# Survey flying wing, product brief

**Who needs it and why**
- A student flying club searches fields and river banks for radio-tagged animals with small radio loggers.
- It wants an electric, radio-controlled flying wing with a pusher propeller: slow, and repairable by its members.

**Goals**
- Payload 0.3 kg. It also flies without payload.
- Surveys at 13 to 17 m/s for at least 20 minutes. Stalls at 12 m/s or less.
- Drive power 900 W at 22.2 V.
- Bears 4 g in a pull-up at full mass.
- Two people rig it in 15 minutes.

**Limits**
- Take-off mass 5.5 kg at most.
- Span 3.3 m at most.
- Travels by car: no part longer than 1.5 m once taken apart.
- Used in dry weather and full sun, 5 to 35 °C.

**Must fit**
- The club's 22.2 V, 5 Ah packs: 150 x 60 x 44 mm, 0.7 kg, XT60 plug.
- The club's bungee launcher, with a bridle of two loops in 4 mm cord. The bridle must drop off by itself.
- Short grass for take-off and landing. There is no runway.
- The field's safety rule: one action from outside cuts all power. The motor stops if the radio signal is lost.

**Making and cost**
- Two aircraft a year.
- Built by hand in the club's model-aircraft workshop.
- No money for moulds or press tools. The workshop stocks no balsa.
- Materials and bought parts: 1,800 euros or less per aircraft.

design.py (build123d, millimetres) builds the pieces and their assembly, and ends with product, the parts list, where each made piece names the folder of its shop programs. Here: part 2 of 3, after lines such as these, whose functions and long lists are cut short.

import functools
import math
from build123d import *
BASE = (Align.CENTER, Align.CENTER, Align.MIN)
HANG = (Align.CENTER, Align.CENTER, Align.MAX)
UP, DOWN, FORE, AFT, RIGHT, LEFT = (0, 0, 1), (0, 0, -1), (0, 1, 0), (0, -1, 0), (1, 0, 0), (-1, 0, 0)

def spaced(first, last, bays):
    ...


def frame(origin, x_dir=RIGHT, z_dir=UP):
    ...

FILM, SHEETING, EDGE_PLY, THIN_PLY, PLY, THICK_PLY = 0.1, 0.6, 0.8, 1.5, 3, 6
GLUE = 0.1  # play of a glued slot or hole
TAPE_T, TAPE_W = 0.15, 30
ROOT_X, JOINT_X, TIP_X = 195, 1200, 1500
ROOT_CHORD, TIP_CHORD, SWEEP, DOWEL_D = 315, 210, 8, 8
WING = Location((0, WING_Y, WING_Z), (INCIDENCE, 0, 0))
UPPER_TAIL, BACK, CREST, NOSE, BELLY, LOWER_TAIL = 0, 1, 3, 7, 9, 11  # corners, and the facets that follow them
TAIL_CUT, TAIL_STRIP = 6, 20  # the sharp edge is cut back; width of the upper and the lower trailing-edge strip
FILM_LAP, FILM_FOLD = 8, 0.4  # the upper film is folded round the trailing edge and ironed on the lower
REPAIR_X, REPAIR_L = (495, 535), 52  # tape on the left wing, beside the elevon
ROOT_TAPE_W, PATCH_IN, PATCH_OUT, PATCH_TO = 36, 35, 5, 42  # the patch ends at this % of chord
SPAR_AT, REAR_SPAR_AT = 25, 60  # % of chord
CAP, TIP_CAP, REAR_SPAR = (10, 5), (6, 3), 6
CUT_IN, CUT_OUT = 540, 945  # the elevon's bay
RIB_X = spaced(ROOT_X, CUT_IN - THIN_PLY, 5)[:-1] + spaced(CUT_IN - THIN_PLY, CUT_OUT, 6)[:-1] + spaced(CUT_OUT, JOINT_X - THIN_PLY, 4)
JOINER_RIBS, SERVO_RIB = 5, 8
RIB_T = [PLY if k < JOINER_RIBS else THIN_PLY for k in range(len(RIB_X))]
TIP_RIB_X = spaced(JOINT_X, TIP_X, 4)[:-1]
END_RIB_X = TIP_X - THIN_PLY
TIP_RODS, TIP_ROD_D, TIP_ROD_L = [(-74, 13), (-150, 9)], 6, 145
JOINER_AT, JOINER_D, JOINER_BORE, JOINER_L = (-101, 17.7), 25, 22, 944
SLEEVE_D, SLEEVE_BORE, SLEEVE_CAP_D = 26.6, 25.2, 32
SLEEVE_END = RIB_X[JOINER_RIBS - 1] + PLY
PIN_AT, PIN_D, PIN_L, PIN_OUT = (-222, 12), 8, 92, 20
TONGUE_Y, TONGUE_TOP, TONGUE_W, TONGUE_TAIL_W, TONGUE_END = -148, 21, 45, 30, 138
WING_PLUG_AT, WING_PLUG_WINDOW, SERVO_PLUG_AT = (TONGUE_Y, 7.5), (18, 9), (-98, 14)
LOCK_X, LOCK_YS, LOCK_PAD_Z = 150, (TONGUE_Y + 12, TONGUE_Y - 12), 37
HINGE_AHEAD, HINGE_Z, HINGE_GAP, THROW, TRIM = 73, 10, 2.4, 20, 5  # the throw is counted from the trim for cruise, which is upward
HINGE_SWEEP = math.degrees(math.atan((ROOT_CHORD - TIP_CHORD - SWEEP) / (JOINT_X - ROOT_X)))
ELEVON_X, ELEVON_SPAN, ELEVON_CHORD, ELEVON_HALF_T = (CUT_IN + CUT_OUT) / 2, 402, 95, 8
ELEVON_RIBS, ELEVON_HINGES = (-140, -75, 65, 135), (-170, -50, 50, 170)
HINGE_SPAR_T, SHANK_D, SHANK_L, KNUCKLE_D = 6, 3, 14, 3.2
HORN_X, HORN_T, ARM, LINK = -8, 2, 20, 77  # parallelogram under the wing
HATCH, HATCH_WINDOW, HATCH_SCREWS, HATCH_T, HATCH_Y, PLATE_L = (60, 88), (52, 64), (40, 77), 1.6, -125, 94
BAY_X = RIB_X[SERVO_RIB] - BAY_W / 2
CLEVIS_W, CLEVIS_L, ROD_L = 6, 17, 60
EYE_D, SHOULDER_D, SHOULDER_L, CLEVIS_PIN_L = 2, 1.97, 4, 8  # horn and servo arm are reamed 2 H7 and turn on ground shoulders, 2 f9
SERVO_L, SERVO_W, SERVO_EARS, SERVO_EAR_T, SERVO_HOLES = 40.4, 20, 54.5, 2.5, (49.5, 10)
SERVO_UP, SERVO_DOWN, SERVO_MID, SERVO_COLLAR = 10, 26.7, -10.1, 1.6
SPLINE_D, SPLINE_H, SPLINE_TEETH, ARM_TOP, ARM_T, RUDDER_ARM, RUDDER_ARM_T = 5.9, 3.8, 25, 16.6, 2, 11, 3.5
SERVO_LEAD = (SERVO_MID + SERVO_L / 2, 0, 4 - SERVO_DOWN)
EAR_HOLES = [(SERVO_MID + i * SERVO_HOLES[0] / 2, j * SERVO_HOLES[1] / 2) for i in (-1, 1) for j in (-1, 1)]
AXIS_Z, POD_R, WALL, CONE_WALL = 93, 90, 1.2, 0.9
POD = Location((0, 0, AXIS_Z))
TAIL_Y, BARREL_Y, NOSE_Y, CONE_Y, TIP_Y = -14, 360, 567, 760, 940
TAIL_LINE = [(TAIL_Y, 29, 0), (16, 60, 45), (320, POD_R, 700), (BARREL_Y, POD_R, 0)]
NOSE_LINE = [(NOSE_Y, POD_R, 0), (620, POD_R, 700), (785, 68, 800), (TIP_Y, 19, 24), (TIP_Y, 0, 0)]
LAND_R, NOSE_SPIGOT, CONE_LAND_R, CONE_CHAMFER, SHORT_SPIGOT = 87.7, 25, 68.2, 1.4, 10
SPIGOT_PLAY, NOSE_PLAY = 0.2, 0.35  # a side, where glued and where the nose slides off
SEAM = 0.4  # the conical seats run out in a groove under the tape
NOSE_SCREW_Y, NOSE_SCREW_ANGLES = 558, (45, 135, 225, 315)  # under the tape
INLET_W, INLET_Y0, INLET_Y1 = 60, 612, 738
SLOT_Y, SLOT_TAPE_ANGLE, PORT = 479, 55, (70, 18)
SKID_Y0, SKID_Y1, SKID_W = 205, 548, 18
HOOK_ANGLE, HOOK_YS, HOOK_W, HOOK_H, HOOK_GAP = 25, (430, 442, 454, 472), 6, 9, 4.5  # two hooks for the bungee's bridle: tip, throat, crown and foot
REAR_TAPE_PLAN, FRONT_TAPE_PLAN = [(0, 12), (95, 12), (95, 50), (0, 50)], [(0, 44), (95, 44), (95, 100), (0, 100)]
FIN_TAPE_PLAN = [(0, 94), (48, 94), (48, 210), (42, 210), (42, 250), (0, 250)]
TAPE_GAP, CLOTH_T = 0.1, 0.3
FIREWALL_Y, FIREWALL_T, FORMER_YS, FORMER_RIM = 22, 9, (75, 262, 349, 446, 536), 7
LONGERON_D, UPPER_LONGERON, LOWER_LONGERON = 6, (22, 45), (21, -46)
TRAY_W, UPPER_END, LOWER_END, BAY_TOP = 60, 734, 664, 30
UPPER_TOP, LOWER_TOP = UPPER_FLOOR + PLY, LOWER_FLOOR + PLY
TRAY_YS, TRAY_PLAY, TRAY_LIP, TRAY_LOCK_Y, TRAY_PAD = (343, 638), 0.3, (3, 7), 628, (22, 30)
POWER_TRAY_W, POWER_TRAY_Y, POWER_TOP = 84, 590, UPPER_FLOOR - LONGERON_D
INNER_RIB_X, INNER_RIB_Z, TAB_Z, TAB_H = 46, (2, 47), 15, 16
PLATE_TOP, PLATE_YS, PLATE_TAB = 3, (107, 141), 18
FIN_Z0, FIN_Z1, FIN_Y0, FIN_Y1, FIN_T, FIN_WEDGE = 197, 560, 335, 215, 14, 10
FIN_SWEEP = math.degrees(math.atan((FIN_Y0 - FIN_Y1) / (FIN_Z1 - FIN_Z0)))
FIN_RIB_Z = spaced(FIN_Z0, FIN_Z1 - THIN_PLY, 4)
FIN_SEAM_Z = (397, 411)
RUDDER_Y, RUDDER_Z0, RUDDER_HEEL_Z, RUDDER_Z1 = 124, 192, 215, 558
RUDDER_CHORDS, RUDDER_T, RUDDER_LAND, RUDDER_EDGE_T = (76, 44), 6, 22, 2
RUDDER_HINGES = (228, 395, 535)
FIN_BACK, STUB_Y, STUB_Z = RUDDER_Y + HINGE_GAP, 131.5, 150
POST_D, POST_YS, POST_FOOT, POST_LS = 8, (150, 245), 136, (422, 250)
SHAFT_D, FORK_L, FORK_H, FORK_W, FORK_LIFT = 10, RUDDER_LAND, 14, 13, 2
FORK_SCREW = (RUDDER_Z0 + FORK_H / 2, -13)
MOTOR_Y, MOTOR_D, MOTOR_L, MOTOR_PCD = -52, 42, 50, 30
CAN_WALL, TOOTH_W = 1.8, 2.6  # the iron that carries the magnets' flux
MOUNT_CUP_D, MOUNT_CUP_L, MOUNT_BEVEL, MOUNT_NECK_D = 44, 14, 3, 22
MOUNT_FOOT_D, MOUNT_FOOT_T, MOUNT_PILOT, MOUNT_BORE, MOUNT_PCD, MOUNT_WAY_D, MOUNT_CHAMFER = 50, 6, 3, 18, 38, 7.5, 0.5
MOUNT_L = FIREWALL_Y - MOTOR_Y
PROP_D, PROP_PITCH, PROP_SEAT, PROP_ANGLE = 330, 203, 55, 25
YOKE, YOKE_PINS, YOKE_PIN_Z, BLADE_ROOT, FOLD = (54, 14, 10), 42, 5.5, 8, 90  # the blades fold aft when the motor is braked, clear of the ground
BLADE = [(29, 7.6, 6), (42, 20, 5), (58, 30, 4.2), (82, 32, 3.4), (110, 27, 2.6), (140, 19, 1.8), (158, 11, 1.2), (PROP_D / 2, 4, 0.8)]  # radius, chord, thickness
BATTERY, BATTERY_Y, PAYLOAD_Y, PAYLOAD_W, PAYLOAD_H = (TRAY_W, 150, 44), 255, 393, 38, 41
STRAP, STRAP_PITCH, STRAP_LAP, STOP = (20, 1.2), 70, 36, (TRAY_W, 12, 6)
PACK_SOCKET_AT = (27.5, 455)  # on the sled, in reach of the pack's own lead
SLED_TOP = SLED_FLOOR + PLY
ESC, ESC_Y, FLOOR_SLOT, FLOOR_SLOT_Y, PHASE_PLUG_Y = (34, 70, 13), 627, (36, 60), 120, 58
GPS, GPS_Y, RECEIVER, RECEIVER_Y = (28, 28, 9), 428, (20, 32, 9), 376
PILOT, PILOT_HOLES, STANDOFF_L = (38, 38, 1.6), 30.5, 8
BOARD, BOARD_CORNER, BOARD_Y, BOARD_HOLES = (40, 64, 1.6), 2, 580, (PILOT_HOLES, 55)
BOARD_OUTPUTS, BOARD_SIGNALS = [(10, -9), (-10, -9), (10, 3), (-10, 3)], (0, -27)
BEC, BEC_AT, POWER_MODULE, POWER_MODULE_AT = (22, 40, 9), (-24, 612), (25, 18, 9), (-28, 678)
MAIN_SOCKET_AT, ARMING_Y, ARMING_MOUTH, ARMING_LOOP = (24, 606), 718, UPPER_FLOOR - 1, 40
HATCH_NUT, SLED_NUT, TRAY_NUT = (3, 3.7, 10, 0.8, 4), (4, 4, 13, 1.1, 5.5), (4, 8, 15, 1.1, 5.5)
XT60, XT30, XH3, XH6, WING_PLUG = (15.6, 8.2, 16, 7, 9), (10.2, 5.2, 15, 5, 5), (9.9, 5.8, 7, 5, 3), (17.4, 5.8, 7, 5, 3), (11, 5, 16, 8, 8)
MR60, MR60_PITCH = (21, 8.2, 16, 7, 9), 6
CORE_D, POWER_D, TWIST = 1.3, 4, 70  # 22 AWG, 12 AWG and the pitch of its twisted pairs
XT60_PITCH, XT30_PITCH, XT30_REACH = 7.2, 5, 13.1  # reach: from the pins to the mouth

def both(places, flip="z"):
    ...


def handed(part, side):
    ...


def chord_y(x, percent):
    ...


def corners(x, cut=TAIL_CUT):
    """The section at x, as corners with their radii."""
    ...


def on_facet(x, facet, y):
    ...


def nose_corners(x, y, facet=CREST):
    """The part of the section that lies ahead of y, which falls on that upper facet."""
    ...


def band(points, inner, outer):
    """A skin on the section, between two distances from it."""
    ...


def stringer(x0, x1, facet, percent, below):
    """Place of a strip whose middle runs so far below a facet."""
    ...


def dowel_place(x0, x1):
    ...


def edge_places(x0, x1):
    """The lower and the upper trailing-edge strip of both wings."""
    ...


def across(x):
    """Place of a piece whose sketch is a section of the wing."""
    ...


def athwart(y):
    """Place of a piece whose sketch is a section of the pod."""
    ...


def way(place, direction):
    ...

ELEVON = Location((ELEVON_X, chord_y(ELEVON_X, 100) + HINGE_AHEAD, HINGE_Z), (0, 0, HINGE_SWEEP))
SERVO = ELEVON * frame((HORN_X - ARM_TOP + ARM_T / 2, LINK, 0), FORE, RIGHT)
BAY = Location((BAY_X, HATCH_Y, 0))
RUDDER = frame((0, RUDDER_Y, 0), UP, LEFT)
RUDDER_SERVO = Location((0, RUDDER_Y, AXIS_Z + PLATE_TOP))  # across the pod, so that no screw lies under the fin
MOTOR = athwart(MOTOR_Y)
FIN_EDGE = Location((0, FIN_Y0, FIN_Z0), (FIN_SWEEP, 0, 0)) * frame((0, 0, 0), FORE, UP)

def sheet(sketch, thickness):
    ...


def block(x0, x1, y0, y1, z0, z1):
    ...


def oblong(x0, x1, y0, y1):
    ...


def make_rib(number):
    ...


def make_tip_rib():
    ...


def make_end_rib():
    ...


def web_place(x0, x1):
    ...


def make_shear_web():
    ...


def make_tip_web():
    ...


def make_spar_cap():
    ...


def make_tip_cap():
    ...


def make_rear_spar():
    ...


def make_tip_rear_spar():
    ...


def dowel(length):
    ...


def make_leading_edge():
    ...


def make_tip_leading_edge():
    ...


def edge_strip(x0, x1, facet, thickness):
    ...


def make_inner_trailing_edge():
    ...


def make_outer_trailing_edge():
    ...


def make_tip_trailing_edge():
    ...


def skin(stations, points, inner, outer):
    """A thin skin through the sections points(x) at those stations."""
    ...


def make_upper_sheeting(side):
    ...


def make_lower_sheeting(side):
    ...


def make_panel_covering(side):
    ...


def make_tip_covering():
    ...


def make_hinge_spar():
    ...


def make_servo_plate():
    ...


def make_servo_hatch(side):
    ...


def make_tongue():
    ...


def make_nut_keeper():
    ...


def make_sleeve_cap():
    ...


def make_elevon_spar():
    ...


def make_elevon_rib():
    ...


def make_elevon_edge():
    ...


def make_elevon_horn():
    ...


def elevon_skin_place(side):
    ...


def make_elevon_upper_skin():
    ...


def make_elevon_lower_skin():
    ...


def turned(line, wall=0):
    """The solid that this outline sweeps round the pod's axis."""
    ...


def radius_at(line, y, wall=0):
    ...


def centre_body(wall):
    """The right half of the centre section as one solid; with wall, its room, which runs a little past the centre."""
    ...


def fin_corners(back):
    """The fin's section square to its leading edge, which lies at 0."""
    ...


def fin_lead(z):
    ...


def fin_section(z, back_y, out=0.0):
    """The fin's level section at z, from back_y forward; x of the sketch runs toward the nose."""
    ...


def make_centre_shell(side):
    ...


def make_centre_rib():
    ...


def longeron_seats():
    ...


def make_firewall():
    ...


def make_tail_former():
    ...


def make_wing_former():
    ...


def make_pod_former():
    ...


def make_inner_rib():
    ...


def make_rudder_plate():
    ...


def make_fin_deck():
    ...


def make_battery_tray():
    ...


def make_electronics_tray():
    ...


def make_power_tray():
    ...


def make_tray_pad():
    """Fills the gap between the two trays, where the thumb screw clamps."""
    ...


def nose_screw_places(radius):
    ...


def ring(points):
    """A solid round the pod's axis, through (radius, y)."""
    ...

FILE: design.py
def tow_hook():
    """Opens aft, so that the bridle drops off as the aircraft overtakes it; it stands on the land of the middle former."""
    (tip, throat, crown, foot), gap, top = HOOK_YS, POD_R + HOOK_GAP, POD_R + HOOK_H
    with BuildPart(mode=Mode.PRIVATE) as hook:
        with BuildSketch(Plane.YZ) as side:
            Polygon((throat, POD_R - 0.6), (foot, POD_R - 0.6), (crown, top), (tip, top), (tip, gap), (throat, gap), align=None)
            fillet(side.vertices().filter_by(lambda v: v.Y > POD_R), 2)
        extrude(amount=HOOK_W / 2, both=True)
    return hook.part


def make_pod_barrel():
    spigot, land, inside = POD_R - WALL - SPIGOT_PLAY, FORMER_YS[-1] - 4, POD_R - WALL
    cone, middle = POD_R - SEAM - LAND_R, FORMER_YS[-2]
    with BuildPart() as barrel:
        add(ring([(LAND_R, BARREL_Y - SHORT_SPIGOT), (spigot - 0.4, BARREL_Y - SHORT_SPIGOT), (spigot, BARREL_Y - SHORT_SPIGOT + 1), (spigot, BARREL_Y),
                  (POD_R, BARREL_Y), (POD_R, NOSE_Y), (LAND_R + cone, NOSE_Y), (LAND_R, NOSE_Y - cone), (LAND_R, land), (inside, land - 4),
                  (inside, middle + PLY + 8), (LAND_R, middle + PLY + 4), (LAND_R, middle - 4), (inside, middle - 8), (inside, BARREL_Y + 6), (LAND_R, BARREL_Y + 2)]))
        add(ring([(LAND_R, middle), (POD_R - GLUE, middle), (POD_R - GLUE, land + 2), (LAND_R, land + 2)])
            & block(-PORT[0] / 2 - 10, PORT[0] / 2 + 10, 0, SLOT_Y + PORT[1] / 2 + 10, 0, POD_R))  # doubles the wall round the port
        with BuildSketch(Plane.XY.offset(POD_R - 20)):  # reach to the autopilot's USB port, under its tape
            with Locations((0, SLOT_Y)):
                SlotOverall(*PORT)
        extrude(amount=25, mode=Mode.SUBTRACT)
        with Locations(Rot(0, 180 - HOOK_ANGLE, 0), Rot(0, 180 + HOOK_ANGLE, 0)):
            add(tow_hook())
        with Locations(*nose_screw_places(POD_R - GLUE)):
            CounterSinkHole(1.7, 3.36, depth=6, counter_sink_angle=90)
    return barrel.part


def inlet_plan(grow):
    half, y0, y1 = INLET_W / 2 + grow, INLET_Y0 - grow, INLET_Y1 + grow
    with BuildSketch(mode=Mode.PRIVATE) as plan:
        Polygon((-half, y0), (half, y0), (half, y1 - half - 5), (0, y1), (-half, y1 - half - 5), align=None)  # pointed, to close without support
        fillet(plan.vertices().filter_by(lambda v: abs(v.X) > 1), 6)
        fillet(plan.vertices().sort_by(Axis.Y)[-1], 2)
    return plan.sketch


def slice_y(y0, y1):
    return block(-POD_R - 5, POD_R + 5, y0, y1, -POD_R - 5, POD_R + 5)


def make_nose_barrel():
    spigot, foot, boss = LAND_R - NOSE_PLAY, NOSE_Y - NOSE_SPIGOT, 10
    shoulder, ramp = NOSE_Y + SEAM, CONE_Y - SHORT_SPIGOT - 5
    with BuildPart() as nose:
        add(turned(NOSE_LINE) & slice_y(shoulder, CONE_Y))
        add(ring([(0, foot), (spigot - 0.4, foot), (spigot, foot + 0.6), (spigot, shoulder - POD_R + spigot), (POD_R, shoulder), (0, shoulder)]))
        add(turned(NOSE_LINE, WALL) & slice_y(NOSE_Y + 5, ramp), mode=Mode.SUBTRACT)
        add(ring([(0, foot), (spigot - WALL, foot), (spigot - WALL, NOSE_Y), (POD_R - WALL - 0.05, NOSE_Y + 5), (0, NOSE_Y + 5)]), mode=Mode.SUBTRACT)
        add(ring([(0, ramp), (radius_at(NOSE_LINE, ramp, WALL) - 0.05, ramp), (CONE_LAND_R, CONE_Y - SHORT_SPIGOT),
                  (CONE_LAND_R, CONE_Y - CONE_CHAMFER - 1), (CONE_LAND_R + CONE_CHAMFER, CONE_Y), (0, CONE_Y)]), mode=Mode.SUBTRACT)
        with Locations(*nose_screw_places(spigot - 1)):  # bosses for the inserts
            with Locations((0, (foot - NOSE_SCREW_Y + boss / 2) / 2, 0)):
                Box(boss, NOSE_SCREW_Y - foot + boss / 2, 6, align=HANG)
        with Locations(*nose_screw_places(spigot)):
            Cylinder(2, 18, mode=Mode.SUBTRACT)
        extrude(inlet_plan(0), amount=POD_R, dir=UP, mode=Mode.SUBTRACT)
    return nose.part


def make_nose_cone():
    spigot, foot, shoulder, roof = CONE_LAND_R - SPIGOT_PLAY, CONE_Y - SHORT_SPIGOT, CONE_Y + SEAM, 918
    radius = lambda y: radius_at(NOSE_LINE, y, CONE_WALL)
    with BuildPart() as cone:
        add(turned(NOSE_LINE) & slice_y(shoulder, TIP_Y + 1))
        add(turned(NOSE_LINE, CONE_WALL) & slice_y(CONE_Y + 6, roof), mode=Mode.SUBTRACT)
        add(ring([(0, roof), (radius(roof) - 0.1, roof), (5, roof + radius(roof) - 5), (0, roof + radius(roof) - 5)]), mode=Mode.SUBTRACT)  # closes at 45 degrees, then bridges
        add(ring([(0, foot), (spigot - 0.4, foot), (spigot, foot + 0.6), (spigot, CONE_Y - CONE_CHAMFER - 1), (CONE_LAND_R + CONE_CHAMFER - 0.05, CONE_Y),
                  (radius_at(NOSE_LINE, shoulder) - 0.05, shoulder), (0, shoulder)]))
        add(ring([(0, foot), (spigot - WALL, foot), (spigot - WALL, CONE_Y), (radius(CONE_Y + 6) - 0.1, CONE_Y + 6), (0, CONE_Y + 6)]), mode=Mode.SUBTRACT)
    return cone.part


def make_inlet_grille():
    bar, cross_y, lean = 6, 660, 35
    with BuildSketch() as cells:
        add(inlet_plan(-2))
        with Locations(*[Location((0, cross_y), angle) for angle in (lean, -lean)]):
            Rectangle(bar, 3 * INLET_W, mode=Mode.SUBTRACT)
    with BuildPart() as grille:
        with BuildSketch():
            add(inlet_plan(3))
            add(cells.sketch, mode=Mode.SUBTRACT)
        extrude(amount=POD_R)
        add(turned(NOSE_LINE, WALL + GLUE), mode=Mode.INTERSECT)
        add(turned(NOSE_LINE, WALL + 2), mode=Mode.SUBTRACT)
    return grille.part


def make_skid():
    with BuildPart() as skid:
        with BuildSketch(Plane.YZ):
            Polygon((SKID_Y0, 20 - AXIS_Z), (SKID_Y0 + 25, -AXIS_Z), (SKID_Y1 - 15, -AXIS_Z), (SKID_Y1, 2 - AXIS_Z), (SKID_Y1, 20 - AXIS_Z), align=None)
        extrude(amount=SKID_W / 2, both=True)
        add(turned(TAIL_LINE), mode=Mode.SUBTRACT)
        add(ring([(0, BARREL_Y), (POD_R, BARREL_Y), (POD_R, NOSE_Y), (0, NOSE_Y)]), mode=Mode.SUBTRACT)
    return skid.part


def make_motor_mount():
    """Stands on the motor's face; z runs toward the firewall."""
    cup, neck, foot, bore, edge = MOUNT_CUP_D / 2, MOUNT_NECK_D / 2, MOUNT_FOOT_D / 2, MOUNT_BORE / 2, MOUNT_CHAMFER
    back, end = MOUNT_L - MOUNT_FOOT_T, MOUNT_L + MOUNT_PILOT
    with BuildPart() as mount:
        with BuildSketch(Plane.XZ):
            Polygon((bore, 0), (cup - edge, 0), (cup, edge), (cup, MOUNT_CUP_L - MOUNT_BEVEL), (cup - MOUNT_BEVEL, MOUNT_CUP_L), (neck, MOUNT_CUP_L), (neck, back),
                    (foot, back), (foot, MOUNT_L - edge), (foot - edge, MOUNT_L), (neck, MOUNT_L), (neck, end - edge), (neck - edge, end), (bore, end), align=None)
        revolve(axis=Axis.Z)
        with PolarLocations(MOTOR_PCD / 2, 4, 45):  # the motor's M4 screws, and the driver's way to them beside the neck
            Cylinder(2.25, MOUNT_CUP_L, align=BASE, mode=Mode.SUBTRACT)
            with Locations((0, 0, back)):
                Cylinder(MOUNT_WAY_D / 2, MOUNT_FOOT_T, align=BASE, mode=Mode.SUBTRACT)
        with PolarLocations(MOTOR_PCD / 2, 4):  # air for the motor
            Cylinder(MOUNT_WAY_D / 2, MOUNT_CUP_L, align=BASE, mode=Mode.SUBTRACT)
        with Locations((0, 0, back)):
            with PolarLocations(MOUNT_PCD / 2, 4):  # tapped M4
                Cylinder(2, MOUNT_FOOT_T, align=BASE, mode=Mode.SUBTRACT)
    return mount.part


# ---------------------------------------------------------------- fin and rudder

def make_fin_rib(number):
    """1 is the root and 5 the cap; those between are notched for the leading edge and butt on the spar."""
    z, ends = FIN_RIB_Z[number - 1] + THIN_PLY, number in (1, len(FIN_RIB_Z))
    with BuildSketch() as rib:
        add(fin_section(z, FIN_BACK + (0 if ends else HINGE_SPAR_T), -0.03))
        if not ends:
            centre = fin_lead(z) - DOWEL_D / 2 / math.cos(math.radians(FIN_SWEEP))
            with Locations((centre - 0.2, 0)):
                Circle(DOWEL_D / 2 + GLUE / 2, mode=Mode.SUBTRACT)
            add(oblong(centre - 3, FIN_Y0, -FIN_T, FIN_T), mode=Mode.SUBTRACT)
        for y, length in zip(POST_YS, POST_LS):
            if POST_FOOT + length > z:
                with Locations((y, 0)):
                    Circle((POST_D + GLUE) / 2, mode=Mode.SUBTRACT)
    return sheet(rib, THIN_PLY)


FIN_CLEAR = FIN_Z1 - FIN_Z0 - 2 * THIN_PLY
FIN_MIDDLE = (FIN_Z0 + FIN_Z1) / 2


def make_fin_spar():
    with BuildSketch() as spar:
        Rectangle(FIN_CLEAR, FIN_T)
        with Locations(*[(z - FIN_MIDDLE, 0) for z in RUDDER_HINGES]):
            Circle((SHANK_D + GLUE) / 2, mode=Mode.SUBTRACT)
    return sheet(spar, HINGE_SPAR_T)


def make_fin_leading_edge():
    with BuildPart() as wood:
        add(dowel(2 * FIN_CLEAR))
        with Locations(Location((0, 0, 0), (0, 0, -FIN_SWEEP))):
            Box(FIN_CLEAR, FIN_CLEAR, 2 * DOWEL_D, mode=Mode.INTERSECT)
    return wood.part


def fin_film(z0, z1, under):
    with BuildPart() as film:
        with BuildSketch(Plane(FIN_EDGE)):
            add(band(fin_corners(FIN_Y0 - FIN_BACK + 10), under, under + FILM))
        extrude(amount=FIN_Z1, both=True)
        add(block(-FIN_T, FIN_T, FIN_BACK, FIN_Y0 + 10, z0, z1), mode=Mode.INTERSECT)
    return film.part


def make_fin_covering():
    return fin_film(FIN_Z0, FIN_Z1, 0)


def make_fin_seam():
    """The lap of the fin's film at half height, as a strip of its own"""
    return fin_film(*FIN_SEAM_Z, FILM)


RUDDER_SECTION = [(-HINGE_GAP, RUDDER_T / 2), (-RUDDER_LAND, RUDDER_T / 2), (-RUDDER_CHORDS[0], RUDDER_EDGE_T / 2)]
RUDDER_SECTION += [(y, -z) for y, z in RUDDER_SECTION[::-1]]
RUDDER_PLAN = [(RUDDER_Z0, -HINGE_GAP), (RUDDER_Z0, -RUDDER_LAND), (RUDDER_HEEL_Z, -RUDDER_CHORDS[0]), (RUDDER_Z1, -RUDDER_CHORDS[1]), (RUDDER_Z1, -HINGE_GAP)]


def make_rudder():
    """x runs up the hinge line, y toward the nose."""
    with BuildPart() as rudder:
        with BuildSketch(Plane.YZ):
            Polygon(*RUDDER_SECTION, align=None)
        extrude(amount=FIN_Z1)
        with BuildSketch():
            Polygon(*RUDDER_PLAN, align=None)
        extrude(amount=RUDDER_T, both=True, mode=Mode.INTERSECT)
        with Locations(*[frame((z, -HINGE_GAP, 0), RIGHT, FORE) for z in RUDDER_HINGES]):
            Hole((SHANK_D + GLUE) / 2, SHANK_L + 1)
        with Locations(FORK_SCREW):
            Hole(1.2)
    return rudder.part


SHAFT_FOOT_T = 3


def make_rudder_shaft():
    """Stands on the servo's arm and forks over the rudder's root, with room to lift off the arm."""
    foot = AXIS_Z + PLATE_TOP + ARM_TOP
    seat, top, half = RUDDER_Z0 - FORK_LIFT - foot, RUDDER_Z0 + FORK_H - foot, RUDDER_T / 2 + GLUE
    with BuildPart() as shaft:
        with BuildSketch():
            SlotOverall(2 * RUDDER_ARM + 8, SHAFT_D)
            with GridLocations(2 * RUDDER_ARM, 0, 2, 1):
                Circle(1.2, mode=Mode.SUBTRACT)
        extrude(amount=SHAFT_FOOT_T)
        Cylinder(SHAFT_D / 2, seat, align=BASE)
        with BuildSketch(Plane.YZ):
            Polygon((2, seat - 7), (2, seat), (-HINGE_GAP - 1, seat), (-HINGE_GAP - 1, top), (-FORK_L, top), (-FORK_L, seat - 4), (-SHAFT_D, seat - 7), align=None)
        extrude(amount=FORK_W / 2, both=True)
        with BuildSketch(Plane.XZ):
            Polygon((-half, seat), (half, seat), (half, top - 1), (half + 0.6, top), (-half - 0.6, top), (-half, top - 1), align=None)
        extrude(amount=2 * FORK_L, both=True, mode=Mode.SUBTRACT)
        with Locations(frame((0, FORK_SCREW[1], FORK_SCREW[0] - foot), FORE, RIGHT)):
            Hole(1.2)
        Cylinder(3, 2, align=BASE, mode=Mode.SUBTRACT)  # clears the arm's screw
    return shaft.part


# ---------------------------------------------------------------- tape

def make_root_tape(side):
    points = lambda x: corners(x)[:-1] + corners(x, TAIL_CUT + FILM_LAP + 1)[-1:]
    return handed(skin((ROOT_X - ROOT_TAPE_W / 2, ROOT_X, ROOT_X + ROOT_TAPE_W / 2), points, FILM + 0.02, FILM + TAPE_T), side)


def make_tip_tape(side):
    points = lambda x: nose_corners(x, chord_y(x, PATCH_TO), CREST - 1)
    return handed(skin((JOINT_X - PATCH_IN, JOINT_X, JOINT_X + PATCH_OUT), points, FILM, FILM + TAPE_T), side)


def make_panel_edge_tape():
    return edge_strip(CUT_OUT, JOINT_X, UPPER_TAIL, TAPE_T)


def make_tip_edge_tape():
    return edge_strip(JOINT_X, TIP_X, UPPER_TAIL, TAPE_T)


def make_repair_tape():
    """Runs forward from the trailing edge, over the bend of the reflex."""
    points = lambda x: [*corners(x)[:BACK + 1], (on_facet(x, BACK, corners(x)[0][0].X + REPAIR_L), 0)]
    return handed(skin(REPAIR_X, points, FILM, FILM + TAPE_T), -1)


def spine_tape(plan, layer):
    """A strip on the back of the centre section, on so many others."""
    under = TAPE_GAP + layer * CLOTH_T
    with BuildPart() as half:
        with BuildSketch(Plane.XY.offset(AXIS_Z + 11)):
            Polygon(*plan, align=None)
            add(oblong(-1, SHAFT_D / 2 + 1.5, RUDDER_Y - SHAFT_D / 2 - 1.5, STUB_Y), mode=Mode.SUBTRACT)
            add(oblong(-1, FIN_T / 2 + 0.3, STUB_Y - 0.5, BARREL_Y), mode=Mode.SUBTRACT)
        extrude(amount=POD_R)
        add(centre_body(-under - CLOTH_T), mode=Mode.INTERSECT)
        add(centre_body(-under), mode=Mode.SUBTRACT)
        mirror(about=Plane.YZ)
    return half.part


def make_rear_spine_tape():
    return spine_tape(REAR_TAPE_PLAN, 0)


def make_front_spine_tape():
    return spine_tape(FRONT_TAPE_PLAN, 1)


def make_fin_tape():
    return spine_tape(FIN_TAPE_PLAN, 0)


def hoop(y, radii):
    ys = spaced(y - TAPE_W / 2, y + TAPE_W / 2, len(radii) - 1)
    inner = [(r + GLUE / 2, at) for r, at in zip(radii, ys)]
    return ring(inner + [(r + 2 * TAPE_T, at) for r, at in inner[::-1]])


def make_nose_tape():
    return hoop(NOSE_Y, (POD_R, POD_R))


def make_cone_tape():
    return hoop(CONE_Y, [radius_at(NOSE_LINE, y) + 0.03 for y in spaced(CONE_Y - TAPE_W / 2, CONE_Y + TAPE_W / 2, 2)])


def make_port_tape():
    with BuildPart() as tape:
        add(hoop(SLOT_Y, (POD_R, POD_R)))
        add(block(-2 * POD_R, 2 * POD_R, 0, TIP_Y, -2 * POD_R, POD_R * math.cos(math.radians(SLOT_TAPE_ANGLE))), mode=Mode.SUBTRACT)
    return tape.part


# ---------------------------------------------------------------- bought parts

def tube(d, bore, length):
    with BuildPart() as stock:
        Cylinder(d / 2, length, align=BASE)
        chamfer(stock.edges().filter_by(GeomType.CIRCLE), 0.3)
        if bore:
            Hole(bore / 2)
    return stock.part


def make_servo_case():
    with BuildPart() as case:
        with Locations((SERVO_MID, 0, -SERVO_DOWN)):
            Box(SERVO_L, SERVO_W, SERVO_UP + SERVO_DOWN, align=BASE)
        fillet(case.edges().filter_by(Axis.Z), 1)
        with BuildSketch():
            with Locations((SERVO_MID, 0)):
                RectangleRounded(SERVO_EARS, SERVO_W, 1.6)
            with Locations(*EAR_HOLES):
                Circle(2.2, mode=Mode.SUBTRACT)
        extrude(amount=SERVO_EAR_T)
        with BuildSketch(Plane.XY.offset(SERVO_UP)):
            Circle(6.5)
            with Locations((-8, 0)):
                Circle(5)
        extrude(amount=SERVO_COLLAR)
        with Locations((0, 0, SERVO_UP + SERVO_COLLAR)):
            Hole(SPLINE_D / 2 + 0.03, 6)
        with Locations(SERVO_LEAD):
            Box(3, 4.5, 3.4, mode=Mode.SUBTRACT)
    return case.part


def make_servo_output():
    with BuildPart() as output:
        with Locations((0, 0, SERVO_UP + SERVO_COLLAR + SPLINE_H)):
            Cylinder(SPLINE_D / 2, SPLINE_H + 5.9, align=HANG)
            with PolarLocations(SPLINE_D / 2, SPLINE_TEETH):
                Box(0.6, 0.3, SPLINE_H - 0.4, align=HANG, mode=Mode.SUBTRACT)
    return output.part


def servo_arm(holes, hole_d, thickness):
    low, top = SERVO_UP + SERVO_COLLAR + 0.5, SERVO_UP + SERVO_COLLAR + SPLINE_H
    with BuildPart() as arm:
        with BuildSketch(Plane.XY.offset(ARM_TOP)):
            for y in holes:
                Polygon((-3.6, 0), (3.6, 0), (3, y), (-3, y), align=None)
                with Locations((0, y)):
                    Circle(3)
                    Circle(hole_d / 2, mode=Mode.SUBTRACT)
        extrude(amount=thickness, dir=DOWN)
        with Locations((0, 0, low)):
            Cylinder(SPLINE_D / 2 + 1.2, ARM_TOP - low, align=BASE)
            Cylinder(SPLINE_D / 2, top - low, align=BASE, mode=Mode.SUBTRACT)
        with Locations((0, 0, ARM_TOP)):  # its screw
            Cylinder(2.7, 1.5, align=BASE)
    return arm.part


def make_elevon_arm():
    return servo_arm([-ARM], EYE_D, ARM_T)


def make_rudder_arm():
    with BuildPart() as arm:
        add(servo_arm([-RUDDER_ARM, RUDDER_ARM], 2, RUDDER_ARM_T))
        with Locations((0, 0, SERVO_UP + SERVO_COLLAR + SPLINE_H)):
            with PolarLocations(SPLINE_D / 2, SPLINE_TEETH, -90):
                Box(0.5, 0.3, SPLINE_H - 0.5, align=HANG)
    return arm.part


def make_hinge_fork():
    """The pin lies along x; the shank points to +y."""
    with BuildPart() as fork:
        Cylinder(KNUCKLE_D / 2, 5, rotation=(0, 90, 0))
        Box(5, HINGE_GAP, KNUCKLE_D, align=(Align.CENTER, Align.MIN, Align.CENTER))
        Box(1.8, KNUCKLE_D + 0.3, 2 * KNUCKLE_D, mode=Mode.SUBTRACT)
        Cylinder(0.5, 4, rotation=(0, 90, 0))
        with Locations(frame((0, HINGE_GAP, 0), RIGHT, FORE)):
            Cylinder(SHANK_D / 2, SHANK_L, align=BASE)
    return fork.part


def make_hinge_eye():
    with BuildPart() as eye:
        Cylinder(KNUCKLE_D / 2, 1.7, rotation=(0, 90, 0))
        Box(1.7, HINGE_GAP, KNUCKLE_D, align=(Align.CENTER, Align.MAX, Align.CENTER))
        Cylinder(0.525, 4, rotation=(0, 90, 0), mode=Mode.SUBTRACT)
        with Locations(frame((0, -HINGE_GAP, 0), RIGHT, AFT)):
            Cylinder(SHANK_D / 2, SHANK_L, align=BASE)
    return eye.part


def make_clevis():
    """The pin lies along z, in a plain and a tapped cheek; the rod leaves along +x."""
    with BuildPart() as clevis:
        with BuildSketch():
            Circle(CLEVIS_W / 2)
            Rectangle(CLEVIS_L, CLEVIS_W, align=(Align.MIN, Align.CENTER))
            Circle(1, mode=Mode.SUBTRACT)
        extrude(amount=CLEVIS_W / 2, both=True)
        Box(14, 2 * CLEVIS_W, HORN_T + 0.2, mode=Mode.SUBTRACT)
        with Locations(frame((CLEVIS_L, 0, 0), FORE, RIGHT)):
            Hole(1.5, CLEVIS_L - 7.5)
    return clevis.part


def make_motor_base():
    with BuildPart() as base:
        with BuildSketch(Plane.XZ):
            Polygon((6.5, 0), (19.5, 0), (MOTOR_D / 2, 2), (MOTOR_D / 2, 9), (19, 9), (19, 7), (8.5, 7), (8.5, 36), (6.5, 36),
                    (6.5, 32), (5, 32), (5, 4), (6.5, 4), align=None)
        revolve(axis=Axis.Z)
        with PolarLocations(MOTOR_PCD / 2, 4, 45):
            Cylinder(2, 7, align=BASE, mode=Mode.SUBTRACT)
    return base.part


def make_motor_stator():
    with BuildPart() as stator:
        with BuildSketch(Plane.XY.offset(12)):
            Circle(17)
            Circle(16, mode=Mode.SUBTRACT)
            with PolarLocations(16.5, 12, 15):
                Rectangle(2, 1.6, mode=Mode.SUBTRACT)
            with PolarLocations(13, 12):
                Rectangle(7, TOOTH_W)
            Circle(10.5)
            Circle(8.5, mode=Mode.SUBTRACT)
        extrude(amount=22)
    return stator.part


def make_motor_winding():
    with BuildPart() as winding:
        with Locations((0, 0, 23)):
            with PolarLocations(13.2, 12):
                Box(4.6, 5.4, 26)
                Box(4.6, TOOTH_W, 22, mode=Mode.SUBTRACT)
        with Locations((0, 0, 9)):  # links between the coils
            Cylinder(14, 1, align=BASE)
            Cylinder(12, 1, align=BASE, mode=Mode.SUBTRACT)
    return winding.part


def make_motor_can():
    with BuildPart() as can:
        with BuildSketch(Plane.XY.offset(9.5)):
            Circle(MOTOR_D / 2)
            Circle(MOTOR_D / 2 - CAN_WALL, mode=Mode.SUBTRACT)
        extrude(amount=27.5)
        with Locations((0, 0, 23)):
            with PolarLocations(18.6, 14):  # magnets
                Box(2.2, 6.4, 22)
    return can.part


def make_motor_cap():
    with BuildPart() as cap:
        with BuildSketch(Plane.XZ):
            Polygon((2.5, 36), (3.7, 36), (5, 43), (13, 43), (19, 39), (19, 37), (MOTOR_D / 2, 37), (MOTOR_D / 2, 41), (14, MOTOR_L - 2), (9, MOTOR_L), (9, PROP_SEAT),
                    (3, PROP_SEAT), (3, PROP_SEAT + 21.5), (2.5, PROP_SEAT + 22), (0, PROP_SEAT + 22), (0, MOTOR_L), (2.5, MOTOR_L), align=None)
        revolve(axis=Axis.Z)
        with Locations((0, 0, 43)):
            with PolarLocations(14.5, 6):  # vents
                Cylinder(3.2, 16, mode=Mode.SUBTRACT)
        with Locations((0, 0, PROP_SEAT)):
            with PolarLocations(7, 18):  # the seat's knurl grips the propeller's hub
                Box(5, 0.8, 0.6, mode=Mode.SUBTRACT)
    return cap.part


def make_motor_shaft():
    with BuildPart() as shaft:
        with Locations((0, 0, -3)):
            Cylinder(2.5, MOTOR_L + 3, align=BASE)
        with Locations((0, 0, -0.1)):  # circlip
            Cylinder(3.8, 0.7, align=HANG)
    return shaft.part


def make_propeller_hub():
    """A yoke with a pin in each fork. An open blade lies on the fork's web, a folded one against its floor."""
    length, width, height = YOKE
    with BuildPart() as hub:
        with BuildSketch():
            RectangleRounded(length, width, 2)
            Circle(9)
            Circle(3.03, mode=Mode.SUBTRACT)
        extrude(amount=height)
        with PolarLocations(YOKE_PINS / 2, 2):
            with Locations((-BLADE_ROOT / 2 - 0.03, 0, YOKE_PIN_Z - BLADE_ROOT / 2 - 0.03)):
                Box(length, BLADE_ROOT + 0.3, height, align=(Align.MIN, Align.CENTER, Align.MIN), mode=Mode.SUBTRACT)
            with Locations(frame((0, 0, YOKE_PIN_Z), RIGHT, FORE)):
                Cylinder(1.5, width)
                with Locations((0, 0, width / 2 + 0.75), (0, 0, -width / 2 - 0.75)):  # head and lock nut
                    Cylinder(2.75, 1.5)
    return hub.part


def make_propeller_blade():
    """Left-handed; the pin lies along y, and x runs out to the tip."""
    pin = YOKE_PINS / 2
    with BuildPart() as blade:
        for radius, chord, thickness in BLADE:
            pitch = min(math.degrees(math.atan(PROP_PITCH / (2 * math.pi * radius))), 2 * (radius - BLADE[0][0]))
            with BuildSketch(Plane.YZ.offset(radius - pin)):
                with BuildLine():
                    ThreePointArc((-chord / 2, 0), (0, -0.6 * thickness), (chord / 2, 0))
                    ThreePointArc((chord / 2, 0), (0, 0.3 * thickness), (-chord / 2, 0))
                face = make_face(mode=Mode.PRIVATE)
                with Locations(Location((0, 0.15 * thickness), -pitch)):
                    add(face)
        loft()
        with BuildSketch(Plane.XZ):
            Circle(BLADE_ROOT / 2)
            Rectangle(BLADE[0][0] - pin + 1, BLADE_ROOT, align=(Align.MIN, Align.CENTER))
            Circle(1.55, mode=Mode.SUBTRACT)
        extrude(amount=BLADE_ROOT / 2, both=True)
    return blade.part


def casing(size, radius):
    with BuildPart() as case:
        Box(*size, align=BASE)
        fillet(case.edges().filter_by(Axis.Y), radius)
    return case.part


def make_speed_controller():
    with BuildPart() as controller:
        add(casing(ESC, 2))
        with Locations((0, -6, ESC[2])):  # heat sink
            with GridLocations(4, 0, 7, 1):
                Box(1.2, 44, 5, align=BASE)
    return controller.part


def make_autopilot():
    with BuildPart() as pilot:
        with BuildSketch():
            RectangleRounded(*PILOT[:2], 3)
            with GridLocations(PILOT_HOLES, PILOT_HOLES, 2, 2):
                Circle(1.6, mode=Mode.SUBTRACT)
        extrude(amount=PILOT[2])
        with Locations((0, 0, PILOT[2])):
            Box(12, 12, 1.6, align=BASE)  # processor
            with GridLocations(0, PILOT[1] - 6, 1, 2):  # signal sockets
                Box(20, 6, 4.4, align=BASE)
            with Locations((PILOT[0] / 2 - 5, 0)):  # upright USB-C socket, under the port
                Box(3.2, 9, 7, align=BASE)
                Box(2.4, 8.2, 7, align=BASE, mode=Mode.SUBTRACT)
    return pilot.part


SENSE_SOCKET = frame((0, POWER_MODULE[1] / 2 + XH6[2], POWER_MODULE[2] / 2), RIGHT, FORE)


def make_power_module():
    with BuildPart() as module:
        add(casing(POWER_MODULE, 1.5))
        add(SENSE_SOCKET * socket(XH6))
    return module.part


def make_satellite_receiver():
    with BuildPart() as receiver:
        Box(*GPS[:2], GPS[2] - 4, align=BASE)
        with Locations((0, 0, GPS[2] - 4)):  # patch aerial
            Box(25, 25, 4, align=BASE)
    return receiver.part

def make_battery_strap():
    """Round battery and sled, from the sled's underside."""
    with BuildPart() as strap:
        with BuildSketch(Plane.XZ) as loop:
            with BuildSketch(mode=Mode.PRIVATE) as inside:
                Rectangle(BATTERY[0], PLY + BATTERY[2], align=(Align.CENTER, Align.MIN))
                fillet(inside.vertices().group_by(Axis.Y)[-1], 4)
            add(offset(inside.sketch, STRAP[1], mode=Mode.PRIVATE))
            add(inside.sketch, mode=Mode.SUBTRACT)
            with Locations((0, PLY + BATTERY[2] + STRAP[1])):  # its ends overlap on top
                Rectangle(STRAP_LAP, STRAP[1], align=(Align.CENTER, Align.MIN))
        extrude(loop.sketch, amount=STRAP[0] / 2, both=True)
    return strap.part


def make_payload_strap():
    """Round the payload's room and the sled, from the sled's underside."""
    with BuildPart() as strap:
        with BuildSketch(Plane.XZ) as loop:
            with BuildSketch(mode=Mode.PRIVATE) as inside:
                Rectangle(PAYLOAD_W, PLY + PAYLOAD_H, align=(Align.CENTER, Align.MIN))
            add(offset(inside.sketch, STRAP[1], mode=Mode.PRIVATE))
            add(inside.sketch, mode=Mode.SUBTRACT)
            with Locations((0, PLY + PAYLOAD_H + STRAP[1])):  # its ends overlap on top
                Rectangle(STRAP_LAP, STRAP[1], align=(Align.CENTER, Align.MIN))
        extrude(loop.sketch, amount=STRAP[0] / 2, both=True)
    return strap.part


def make_thumb_screw():
    """DIN 653, M4 x 12."""
    with BuildPart() as fastener:
        Cylinder(8, 3.5, align=BASE)
        with PolarLocations(8, 24):
            Box(0.8, 0.8, 3.5, align=BASE, rotation=(0, 0, 45), mode=Mode.SUBTRACT)
        Cylinder(2, 12, align=HANG)
    return fastener.part


def keyed(width, height):
    """A connector's section: two corners are cut, so that it mates one way only."""
    with BuildSketch(mode=Mode.PRIVATE) as outline:
        Rectangle(width, height)
        chamfer(outline.vertices().group_by(Axis.Y)[-1], height / 4)
    return outline.sketch


def socket(size):
    """Its mouth lies on z = 0 and opens to +z."""
    width, height, length, mouth, _ = size
    with BuildPart() as housing:
        Box(width, height, length, align=HANG)
        extrude(keyed(width - 1.8, height - 1.8), amount=mouth, dir=DOWN, mode=Mode.SUBTRACT)
    return housing.part


def plug(size):
    width, height, _, mouth, grip = size
    with BuildPart() as housing:
        Box(width, height, grip, align=BASE)
        extrude(keyed(width - 1.76, height - 1.76), amount=mouth - 0.2, dir=DOWN)  # grips in the socket
        chamfer(housing.faces().sort_by(Axis.Z)[0].edges(), 0.3)
    return housing.part


def make_arming_plug():
    with BuildPart() as key:
        add(plug(XT60))
        with BuildSketch(Plane.XZ.offset(-2)):  # the wire loop is its handle
            with Locations((0, XT60[4])):
                SlotOverall(2 * ARMING_LOOP, XT60[0] - 1, rotation=90)
                SlotOverall(2 * (ARMING_LOOP - POWER_D), XT60[0] - 1 - 2 * POWER_D, rotation=90, mode=Mode.SUBTRACT)
            add(oblong(-XT60[0], XT60[0], -ARMING_LOOP, XT60[4]), mode=Mode.SUBTRACT)
        extrude(amount=POWER_D)
    return key.part


def make_servo_board():
    with BuildPart() as board:
        with BuildSketch():
            RectangleRounded(*BOARD[:2], BOARD_CORNER)
            with GridLocations(*BOARD_HOLES, 2, 2):
                Circle(1.6, mode=Mode.SUBTRACT)
            with Locations(*[(k * XT30_PITCH / 2, BOARD[1] / 2 - XT30_REACH) for k in (-1, 1)]):  # pins of the XT30
                Circle(1.35, mode=Mode.SUBTRACT)
        extrude(amount=BOARD[2])
    return board.part


def screw(d, length, head_d, head_h, point=0.0, dome=False):
    """The head stands on z = 0, the shank points down."""
    tip = [(d / 10, -length), (d / 2, point - length)] if point else [(0.38 * d, -length), (d / 2, 0.12 * d - length)]
    with BuildPart() as fastener:
        with BuildSketch(Plane.XZ):
            Polygon((0, -length), *tip, (d / 2, 0), (head_d / 2, 0), (head_d / 2, head_h), (0, head_h), align=None)
        revolve(axis=Axis.Z)
        fillet(fastener.faces().sort_by(Axis.Z)[-1].edges(), head_h * (0.75 if dome else 0.1))
        with BuildSketch(Plane.XY.offset(head_h)):
            if point:
                Rectangle(0.9 * d, 0.25 * d)
                Rectangle(0.25 * d, 0.9 * d)
            else:
                RegularPolygon(0.33 * d, 6, major_radius=False)
        extrude(amount=-head_h / 2, mode=Mode.SUBTRACT)
    return fastener.part


def make_clevis_pin():
    """Its shoulder runs through the clevis's plain cheek and the eye; the thread lies in the tapped cheek and the lock nut."""
    with BuildPart() as pin:
        add(screw(2, CLEVIS_PIN_L, 3.8, 2))
        with BuildSketch():
            Circle(EYE_D)
            Circle(SHOULDER_D / 2, mode=Mode.SUBTRACT)
        extrude(amount=-SHOULDER_L, mode=Mode.SUBTRACT)
    return pin.part


def make_nose_screw():
    with BuildPart() as fastener:
        with BuildSketch(Plane.XZ):
            Polygon((0, -8), (1.2, -8), (1.5, -7.7), (1.5, -1.86), (3.36, 0), (0, 0), align=None)
        revolve(axis=Axis.Z)
        with BuildSketch():
            RegularPolygon(1, 6, major_radius=False)
        extrude(amount=-1.3, mode=Mode.SUBTRACT)
    return fastener.part


def nut(d, flats, height, collar=0.0):
    with BuildPart() as fastener:
        with BuildSketch():
            RegularPolygon(flats / 2, 6, major_radius=False)
        extrude(amount=height)
        if collar:
            Cylinder(0.47 * flats, height + collar, align=BASE)
        Hole(d / 2)
    return fastener.part


def tee_nut(d, height, flange, t, barrel):
    """The flange seats on the wood at z = 0. Four prongs are lanced from it and bite into the wood; only their notches are drawn"""
    r = flange / 2
    with BuildPart() as fastener:
        with BuildSketch():
            Circle(r)
            with PolarLocations(0, 4):
                Polygon((0.6 * r, 0), (1.3 * r, 0), (r, r / 2), align=None, mode=Mode.SUBTRACT)
        extrude(amount=t)
        with Locations((0, 0, t)):
            Cylinder(barrel / 2, height, align=HANG)
        chamfer(fastener.faces().sort_by(Axis.Z)[0].edges(), 0.2)
        Hole(d / 2)
    return fastener.part


def bush(d, bore, length, align=BASE):
    with BuildPart() as fastener:
        Cylinder(d / 2, length, align=align)
        if bore:
            Hole(bore / 2)
    return fastener.part


# ---------------------------------------------------------------- assembly

def copies(piece, places):
    return [place * piece for place in places]


def each(name, side=1, count=1):
    """The copies of a piece on one side: 1 is the right, 2 the left."""
    return [f"{name}-{(side - 1) * count + k + 1}" for k in range(count)]


def put(names, direction=None, travel=None):
    step = {"put": [names] if isinstance(names, str) else list(names)}
    return step | {"from": list(direction), "travel": travel} if direction else step


def wrap(name, how="wound"):
    return {"put": [name], "in_place": how}


def joined(how, first, others):
    return [[first, other, how] for other in others]


def lead(d, finish, points):
    """A cable through points; one that is a pair (point, direction) is met in that direction."""
    spots = [Vector(point[0] if isinstance(point, list) else point) for point in points]
    ways = [Vector(point[1]) if isinstance(point, list) else (at - spots[k - 1]).normalized() + (spots[k + 1] - at).normalized() for k, (point, at) in enumerate(zip(points, spots))]
    return {"d": d, "finish": finish, "through": [["frame", list(at), list(heading.normalized())] for at, heading in zip(spots, ways)]}


def loom(colours, points):
    """Thin cores that run side by side through points."""
    cores, through = [{"d": CORE_D, "finish": f"{colour} plastic", "through": []} for colour in colours], lead(CORE_D, None, points)["through"]
    before = Vector(through[0][2])
    side = Plane((0, 0, 0), z_dir=before).x_dir
    for body, at, heading in through:
        ahead = Vector(heading)
        side, before = side - (before + ahead) * (side.dot(ahead) / (1 + before.dot(ahead))), ahead
        for k, core in enumerate(cores):
            out = side.rotate(Axis((0, 0, 0), heading), 360 * k / len(cores)) * CORE_D / 2 / math.sin(math.pi / len(cores))
            core["through"].append([body, list(Vector(at) + out), heading])
    return cores


def twisted(points, first, last):
    """The plus and the minus lead, twisted round each other so that their fields cancel. first and last: where plus lies off the middle at the ends."""
    line = Edge.make_spline([points[0][0], *points[1:-1], points[-1][0]], [Vector(points[0][1]), Vector(points[-1][1])], scale=False)
    count = round(4 * line.length / TWIST)
    spots, ways = ([at(k / count) for k in range(count + 1)] for at in (line.position_at, line.tangent_at))
    sides = [Vector(first).normalized()]
    for before, ahead in zip(ways, ways[1:]):
        sides.append(sides[-1] - (before + ahead) * (sides[-1].dot(ahead) / (1 + before.dot(ahead))))
    turn = sides[-1].get_signed_angle(Vector(last), ways[-1]) + 360 * round(line.length / TWIST)
    outs = [side.rotate(Axis((0, 0, 0), heading), turn * k / count) * POWER_D / 2 for k, (side, heading) in enumerate(zip(sides, ways))]
    outs[0], outs[-1] = Vector(first), Vector(last)
    cores = [[at + out * sign for at, out in zip(spots, outs)] for sign in (1, -1)]
    return [lead(POWER_D, finish, [[core[0], ways[0]], *core[1:-1], [core[-1], ways[-1]]]) for core, finish in zip(cores, ("red rubber", "black rubber"))]


if __name__ == "__main__":
    FLIP = Rot(180, 0, 0)
    rib_places = [both(WING * across(x + t / 2)) for x, t in zip(RIB_X, RIB_T)]
    elevon, servo = WING * ELEVON, WING * SERVO
    elevon_ends = [Pos(k * (ELEVON_SPAN / 2 - THIN_PLY / 2), -GLUE / 2) * Rot(0, 0, -HINGE_SWEEP) * across(0) for k in (-1, 1)]
    hinges = both([elevon * Pos(x, 0) for x in ELEVON_HINGES]) + [RUDDER * Pos(z, 0) for z in RUDDER_HINGES]
    clevises = [elevon * frame((HORN_X, y, -ARM), heading, RIGHT) for y, heading in ((0, FORE), (LINK, AFT))]
    hatch_holes = [WING * BAY * at for at in GridLocations(*HATCH_SCREWS, 2, 2).local_locations]
    servos = both(servo, "y") + [RUDDER_SERVO]
    wing_plugs = both(WING * across(ROOT_X) * Pos(*WING_PLUG_AT), "x")
    servo_plugs = both(WING * across(RIB_X[SERVO_RIB - 1] + THIN_PLY) * Pos(*SERVO_PLUG_AT) * Rot(0, 0, 90), "x")
    rear_spar_place = stringer(ROOT_X, JOINT_X, BACK, REAR_SPAR_AT, REAR_SPAR / 2)
    mount = frame((0, MOTOR_Y, AXIS_Z), RIGHT, FORE)
    mount_holes = [mount * Pos(0, 0, MOUNT_L) * place for place in PolarLocations(MOUNT_PCD / 2, 4).local_locations]
    propeller = MOTOR * Pos(0, 0, PROP_SEAT) * Rot(0, 0, -PROP_ANGLE)
    blades = [propeller * place * Pos(0, 0, YOKE_PIN_Z) for place in PolarLocations(YOKE_PINS / 2, 2).local_locations]
    bearings = [MOTOR, MOTOR * Pos(0, 0, 32)]
    shaft = Pos(0, RUDDER_Y, AXIS_Z + PLATE_TOP + ARM_TOP)
    fin_dowel = frame((0, fin_lead(FIN_MIDDLE) - DOWEL_D / 2 / math.cos(math.radians(FIN_SWEEP)), FIN_MIDDLE), way(FIN_EDGE, UP), RIGHT)
    fork_screw = frame((FORK_W / 2, RUDDER_Y + FORK_SCREW[1], FORK_SCREW[0]), FORE, RIGHT)
    upper, lower, sled, power = (POD * Pos(0, 0, z) for z in (UPPER_TOP, LOWER_TOP, SLED_TOP, POWER_TOP - PLY))
    phase_plug = lower * frame((0, PHASE_PLUG_Y, MR60[1] / 2), RIGHT, AFT)
    board_top = upper * Pos(0, BOARD_Y, STANDOFF_L + BOARD[2])
    outputs = [board_top * Pos(*at, XH3[2]) for at in BOARD_OUTPUTS]
    signals = board_top * Pos(*BOARD_SIGNALS, XH6[2])
    supply = board_top * frame((0, BOARD[1] / 2, XT30[1] / 2), RIGHT, FORE)
    main_socket = power * frame((*MAIN_SOCKET_AT, -XT60[1] / 2), RIGHT, AFT)
    pack_socket = sled * frame((*PACK_SOCKET_AT, XT60[0] / 2), UP, AFT)
    arming = POD * Pos(0, ARMING_Y, ARMING_MOUTH)
    hung = Rot(0, 180, 0)
    power_module = power * Pos(*POWER_MODULE_AT) * hung
    sense = power_module * SENSE_SOCKET
    fuse_x = MAIN_SOCKET_AT[0] + XT60_PITCH / 2
    m2_nut, m3_nut = nut(2, 4, 1.6), nut(3, 5.5, 2.4)

    assembly = Compound(children=[
        *copies(make_rib(1), rib_places[0]),  # Rib 1
        *copies(make_rib(2), rib_places[1]),  # Rib 2
        *copies(make_rib(3), rib_places[2]),  # Rib 3
        *copies(make_rib(4), rib_places[3]),  # Rib 4
        *copies(make_rib(5), rib_places[4]),  # Rib 5
        *copies(make_rib(6), rib_places[5]),  # Rib 6
        *copies(make_rib(7), rib_places[6]),  # Rib 7
        *copies(make_rib(8), rib_places[7]),  # Rib 8
        *copies(make_rib(9), rib_places[8]),  # Rib 9
        *copies(make_rib(10), rib_places[9]),  # Rib 10
        *copies(make_rib(11), rib_places[10]),  # Rib 11
        *copies(make_rib(12), rib_places[11]),  # Rib 12
        *copies(make_rib(13), rib_places[12]),  # Rib 13
        *copies(make_rib(14), rib_places[13]),  # Rib 14
        *copies(make_rib(15), rib_places[14]),  # Rib 15
        *copies(make_rib(16), rib_places[15]),  # Rib 16
        *copies(make_shear_web(), both(WING * web_place(ROOT_X, JOINT_X))),  # Shear web
        *copies(make_spar_cap(), both([WING * stringer(ROOT_X, JOINT_X, facet, SPAR_AT, SHEETING + CAP[1] / 2) for facet in (CREST, BELLY)], "y")),  # Spar cap
        *copies(make_rear_spar(), both(WING * rear_spar_place, "y")),  # Rear spar
        *copies(make_leading_edge(), both(WING * dowel_place(ROOT_X, JOINT_X), "y")),  # Leading edge
        *copies(make_inner_trailing_edge(), edge_places(ROOT_X, CUT_IN)),  # Inner trailing edge
        *copies(make_outer_trailing_edge(), edge_places(CUT_OUT, JOINT_X)),  # Outer trailing edge
        *copies(make_hinge_spar(), both(elevon * frame((0, HINGE_GAP + HINGE_SPAR_T / 2, 0), RIGHT, AFT))),  # Hinge spar
        *copies(make_servo_plate(), both(WING * BAY * Pos(0, 0, PLY / 2))),  # Servo plate
        *copies(tube(SLEEVE_D, SLEEVE_BORE, SLEEVE_END - ROOT_X), both(WING * across(ROOT_X) * Pos(*JOINER_AT), "x")),  # Panel sleeve
        *copies(make_sleeve_cap(), both(WING * across(SLEEVE_END + THIN_PLY / 2) * Pos(*JOINER_AT))),  # Sleeve cap
        *copies(tube(PIN_D, 0, PIN_L), both(WING * across(ROOT_X - PIN_OUT) * Pos(*PIN_AT), "x")),  # Locating pin
        *copies(make_tongue(), both(WING * Pos(0, 0, TONGUE_TOP - PLY / 2))),  # Tongue
        *copies(make_nut_keeper(), both(WING * Pos(LOCK_X, TONGUE_Y, TONGUE_TOP - 1.5 * PLY))),  # Nut keeper
        *copies(nut(4, 7, 3.2, 1.8), both([WING * Pos(LOCK_X, y, TONGUE_TOP - PLY) * FLIP for y in LOCK_YS], "x")),  # Wing nut
        *copies(plug(WING_PLUG), wing_plugs + servo_plugs),  # Wing plug
        WING * make_upper_sheeting(1),  # Right upper sheeting-1
        WING * make_upper_sheeting(-1),  # Left upper sheeting-1
        WING * make_lower_sheeting(1),  # Right lower sheeting-1
        WING * make_lower_sheeting(-1),  # Left lower sheeting-1
        WING * make_panel_covering(1),  # Right panel covering-1
        WING * make_panel_covering(-1),  # Left panel covering-1

        *copies(make_tip_rib(), both([WING * across(x + THIN_PLY / 2) for x in TIP_RIB_X])),  # Tip rib
        *copies(make_end_rib(), both(WING * across(END_RIB_X + THIN_PLY / 2))),  # End rib
        *copies(make_tip_web(), both(WING * web_place(JOINT_X, END_RIB_X))),  # Tip web
        *copies(make_tip_cap(), both([WING * stringer(JOINT_X, END_RIB_X, facet, SPAR_AT, TIP_CAP[1] / 2) for facet in (CREST, BELLY)], "y")),  # Tip spar cap
        *copies(make_tip_rear_spar(), both(WING * stringer(JOINT_X, END_RIB_X, BACK, REAR_SPAR_AT, REAR_SPAR / 2), "y")),  # Tip rear spar
        *copies(make_tip_leading_edge(), both(WING * dowel_place(JOINT_X, END_RIB_X), "y")),  # Tip leading edge
        *copies(make_tip_trailing_edge(), edge_places(JOINT_X, END_RIB_X)),  # Tip trailing edge
        *copies(tube(TIP_ROD_D, 4, TIP_ROD_L), both([WING * across(RIB_X[-2] - 2) * Pos(*at) for at in TIP_RODS], "x")),  # Tip rod
        *copies(make_tip_covering(), both(WING * Pos((JOINT_X + TIP_X) / 2, 0), "x")),  # Tip covering

        *copies(make_elevon_spar(), both(elevon)),  # Elevon spar
        *copies(make_elevon_rib(), both([elevon * place for place in elevon_ends + [across(x) for x in ELEVON_RIBS]])),  # Elevon rib
        *copies(make_elevon_edge(), both(elevon)),  # Elevon edge
        *copies(make_elevon_horn(), both(elevon * across(HORN_X))),  # Elevon horn
        *copies(make_elevon_upper_skin(), both(WING * elevon_skin_place(1))),  # Elevon upper skin
        *copies(make_elevon_lower_skin(), both(WING * elevon_skin_place(-1))),  # Elevon lower skin
        *copies(make_hinge_fork(), hinges),  # Hinge fork
        *copies(make_hinge_eye(), hinges),  # Hinge eye
        WING * BAY * make_servo_hatch(1),  # Right servo hatch-1
        WING * Pos(-BAY_X, HATCH_Y) * make_servo_hatch(-1),  # Left servo hatch-1
        *copies(screw(3, 8, 5.7, 1.65, dome=True), both([at * Pos(0, 0, -HATCH_T) * FLIP for at in hatch_holes], "x")),  # Hatch screw
        *copies(tee_nut(*HATCH_NUT), both([at * Pos(0, 0, PLY) for at in hatch_holes], "x")),  # Hatch nut
        *copies(make_servo_case(), servos),  # Servo case
        *copies(make_servo_output(), servos),  # Servo output
        *copies(make_elevon_arm(), both(servo, "x")),  # Elevon servo arm
        *copies(screw(3.5, 9.5, 6.6, 2.9, 2.8, True), both([servo * Pos(*at, SERVO_EAR_T) for at in EAR_HOLES], "x")),  # Servo screw
        *copies(make_clevis(), both(clevises, "y")),  # Clevis
        *copies(make_clevis_pin(), both([place * Pos(0, 0, CLEVIS_W / 2) for place in clevises], "x")),  # Clevis pin
        *copies(m2_nut, both([place * Pos(0, 0, -CLEVIS_W / 2) * FLIP for place in clevises], "x")),  # Clevis lock nut
        *copies(bush(3, 0, ROD_L, HANG), both(elevon * frame((HORN_X, (LINK + ROD_L) / 2, -ARM), RIGHT, FORE), "x")),  # Pushrod
        *copies(m3_nut, both([place * frame((CLEVIS_L, 0, 0), FORE, RIGHT) for place in clevises], "x")),  # Pushrod nut

        *copies(make_inner_rib(), both(POD * across(INNER_RIB_X))),  # Inner rib
        POD * Pos(0, 0, PLATE_TOP - THICK_PLY / 2) * make_rudder_plate(),  # Rudder servo plate-1
        athwart(FIREWALL_Y + FIREWALL_T / 2) * make_firewall(),  # Firewall-1
        athwart(FORMER_YS[0] + PLY / 2) * make_tail_former(),  # Tail former-1
        athwart(FORMER_YS[1] + PLY / 2) * make_wing_former(),  # Wing former-1
        *copies(make_pod_former(), [athwart(y + PLY / 2) for y in FORMER_YS[2:]]),  # Pod former
        *copies(tube(LONGERON_D, 4, UPPER_END - FIREWALL_Y), [POD * frame((x, FIREWALL_Y, z), RIGHT, FORE) for x, z in longeron_seats()[:2]]),  # Upper longeron
        *copies(tube(LONGERON_D, 4, LOWER_END - FIREWALL_Y), [POD * frame((x, FIREWALL_Y, z), RIGHT, FORE) for x, z in longeron_seats()[2:]]),  # Lower longeron
        WING * across(-ROOT_X) * Pos(*JOINER_AT) * tube(SLEEVE_D, SLEEVE_BORE, 2 * ROOT_X),  # Centre sleeve-1
        WING * across(-JOINER_L / 2) * Pos(*JOINER_AT) * tube(JOINER_D, JOINER_BORE, JOINER_L),  # Wing joiner-1
        upper * Pos(0, 0, -PLY / 2) * make_fin_deck(),  # Fin deck-1
        upper * Pos(0, 0, -PLY / 2) * make_electronics_tray(),  # Electronics tray-1
        power * Pos(0, 0, PLY / 2) * make_power_tray(),  # Power tray-1
        POD * Pos(0, TRAY_LOCK_Y, UPPER_LONGERON[1]) * make_tray_pad(),  # Tray pad-1
        power * Pos(0, TRAY_LOCK_Y) * FLIP * tee_nut(*TRAY_NUT),  # Tray nut-1
        upper * Pos(0, TRAY_LOCK_Y) * make_thumb_screw(),  # Tray screw-1
        lower * Pos(0, 0, -PLY / 2) * make_battery_tray(),  # Battery tray-1
        Location() * make_centre_shell(1),  # Right centre shell-1
        Location() * make_centre_shell(-1),  # Left centre shell-1
        *copies(make_centre_rib(), both(WING * across(ROOT_X - PLY / 2))),  # Centre rib
        *copies(socket(WING_PLUG), wing_plugs + servo_plugs),  # Wing socket
        *copies(screw(4, 25, 7.6, 2.2, dome=True), both([WING * Pos(LOCK_X, y, LOCK_PAD_Z) for y in LOCK_YS], "x")),  # Wing screw
        POD * make_pod_barrel(),  # Pod barrel-1
        POD * make_skid(),  # Skid-1
        POD * make_nose_barrel(),  # Nose barrel-1
        POD * make_nose_cone(),  # Nose cone-1
        POD * make_inlet_grille(),  # Inlet grille-1
        *copies(bush(4, 3, 4, HANG), [POD * place for place in nose_screw_places(LAND_R - 0.15)]),  # Nose insert
        *copies(make_nose_screw(), [POD * place for place in nose_screw_places(POD_R - GLUE)]),  # Nose screw

        mount * make_motor_mount(),  # Motor mount-1
        *copies(bush(9, 4.3, 0.8), [place * Pos(0, 0, FIREWALL_T) for place in mount_holes]),  # Mount washer
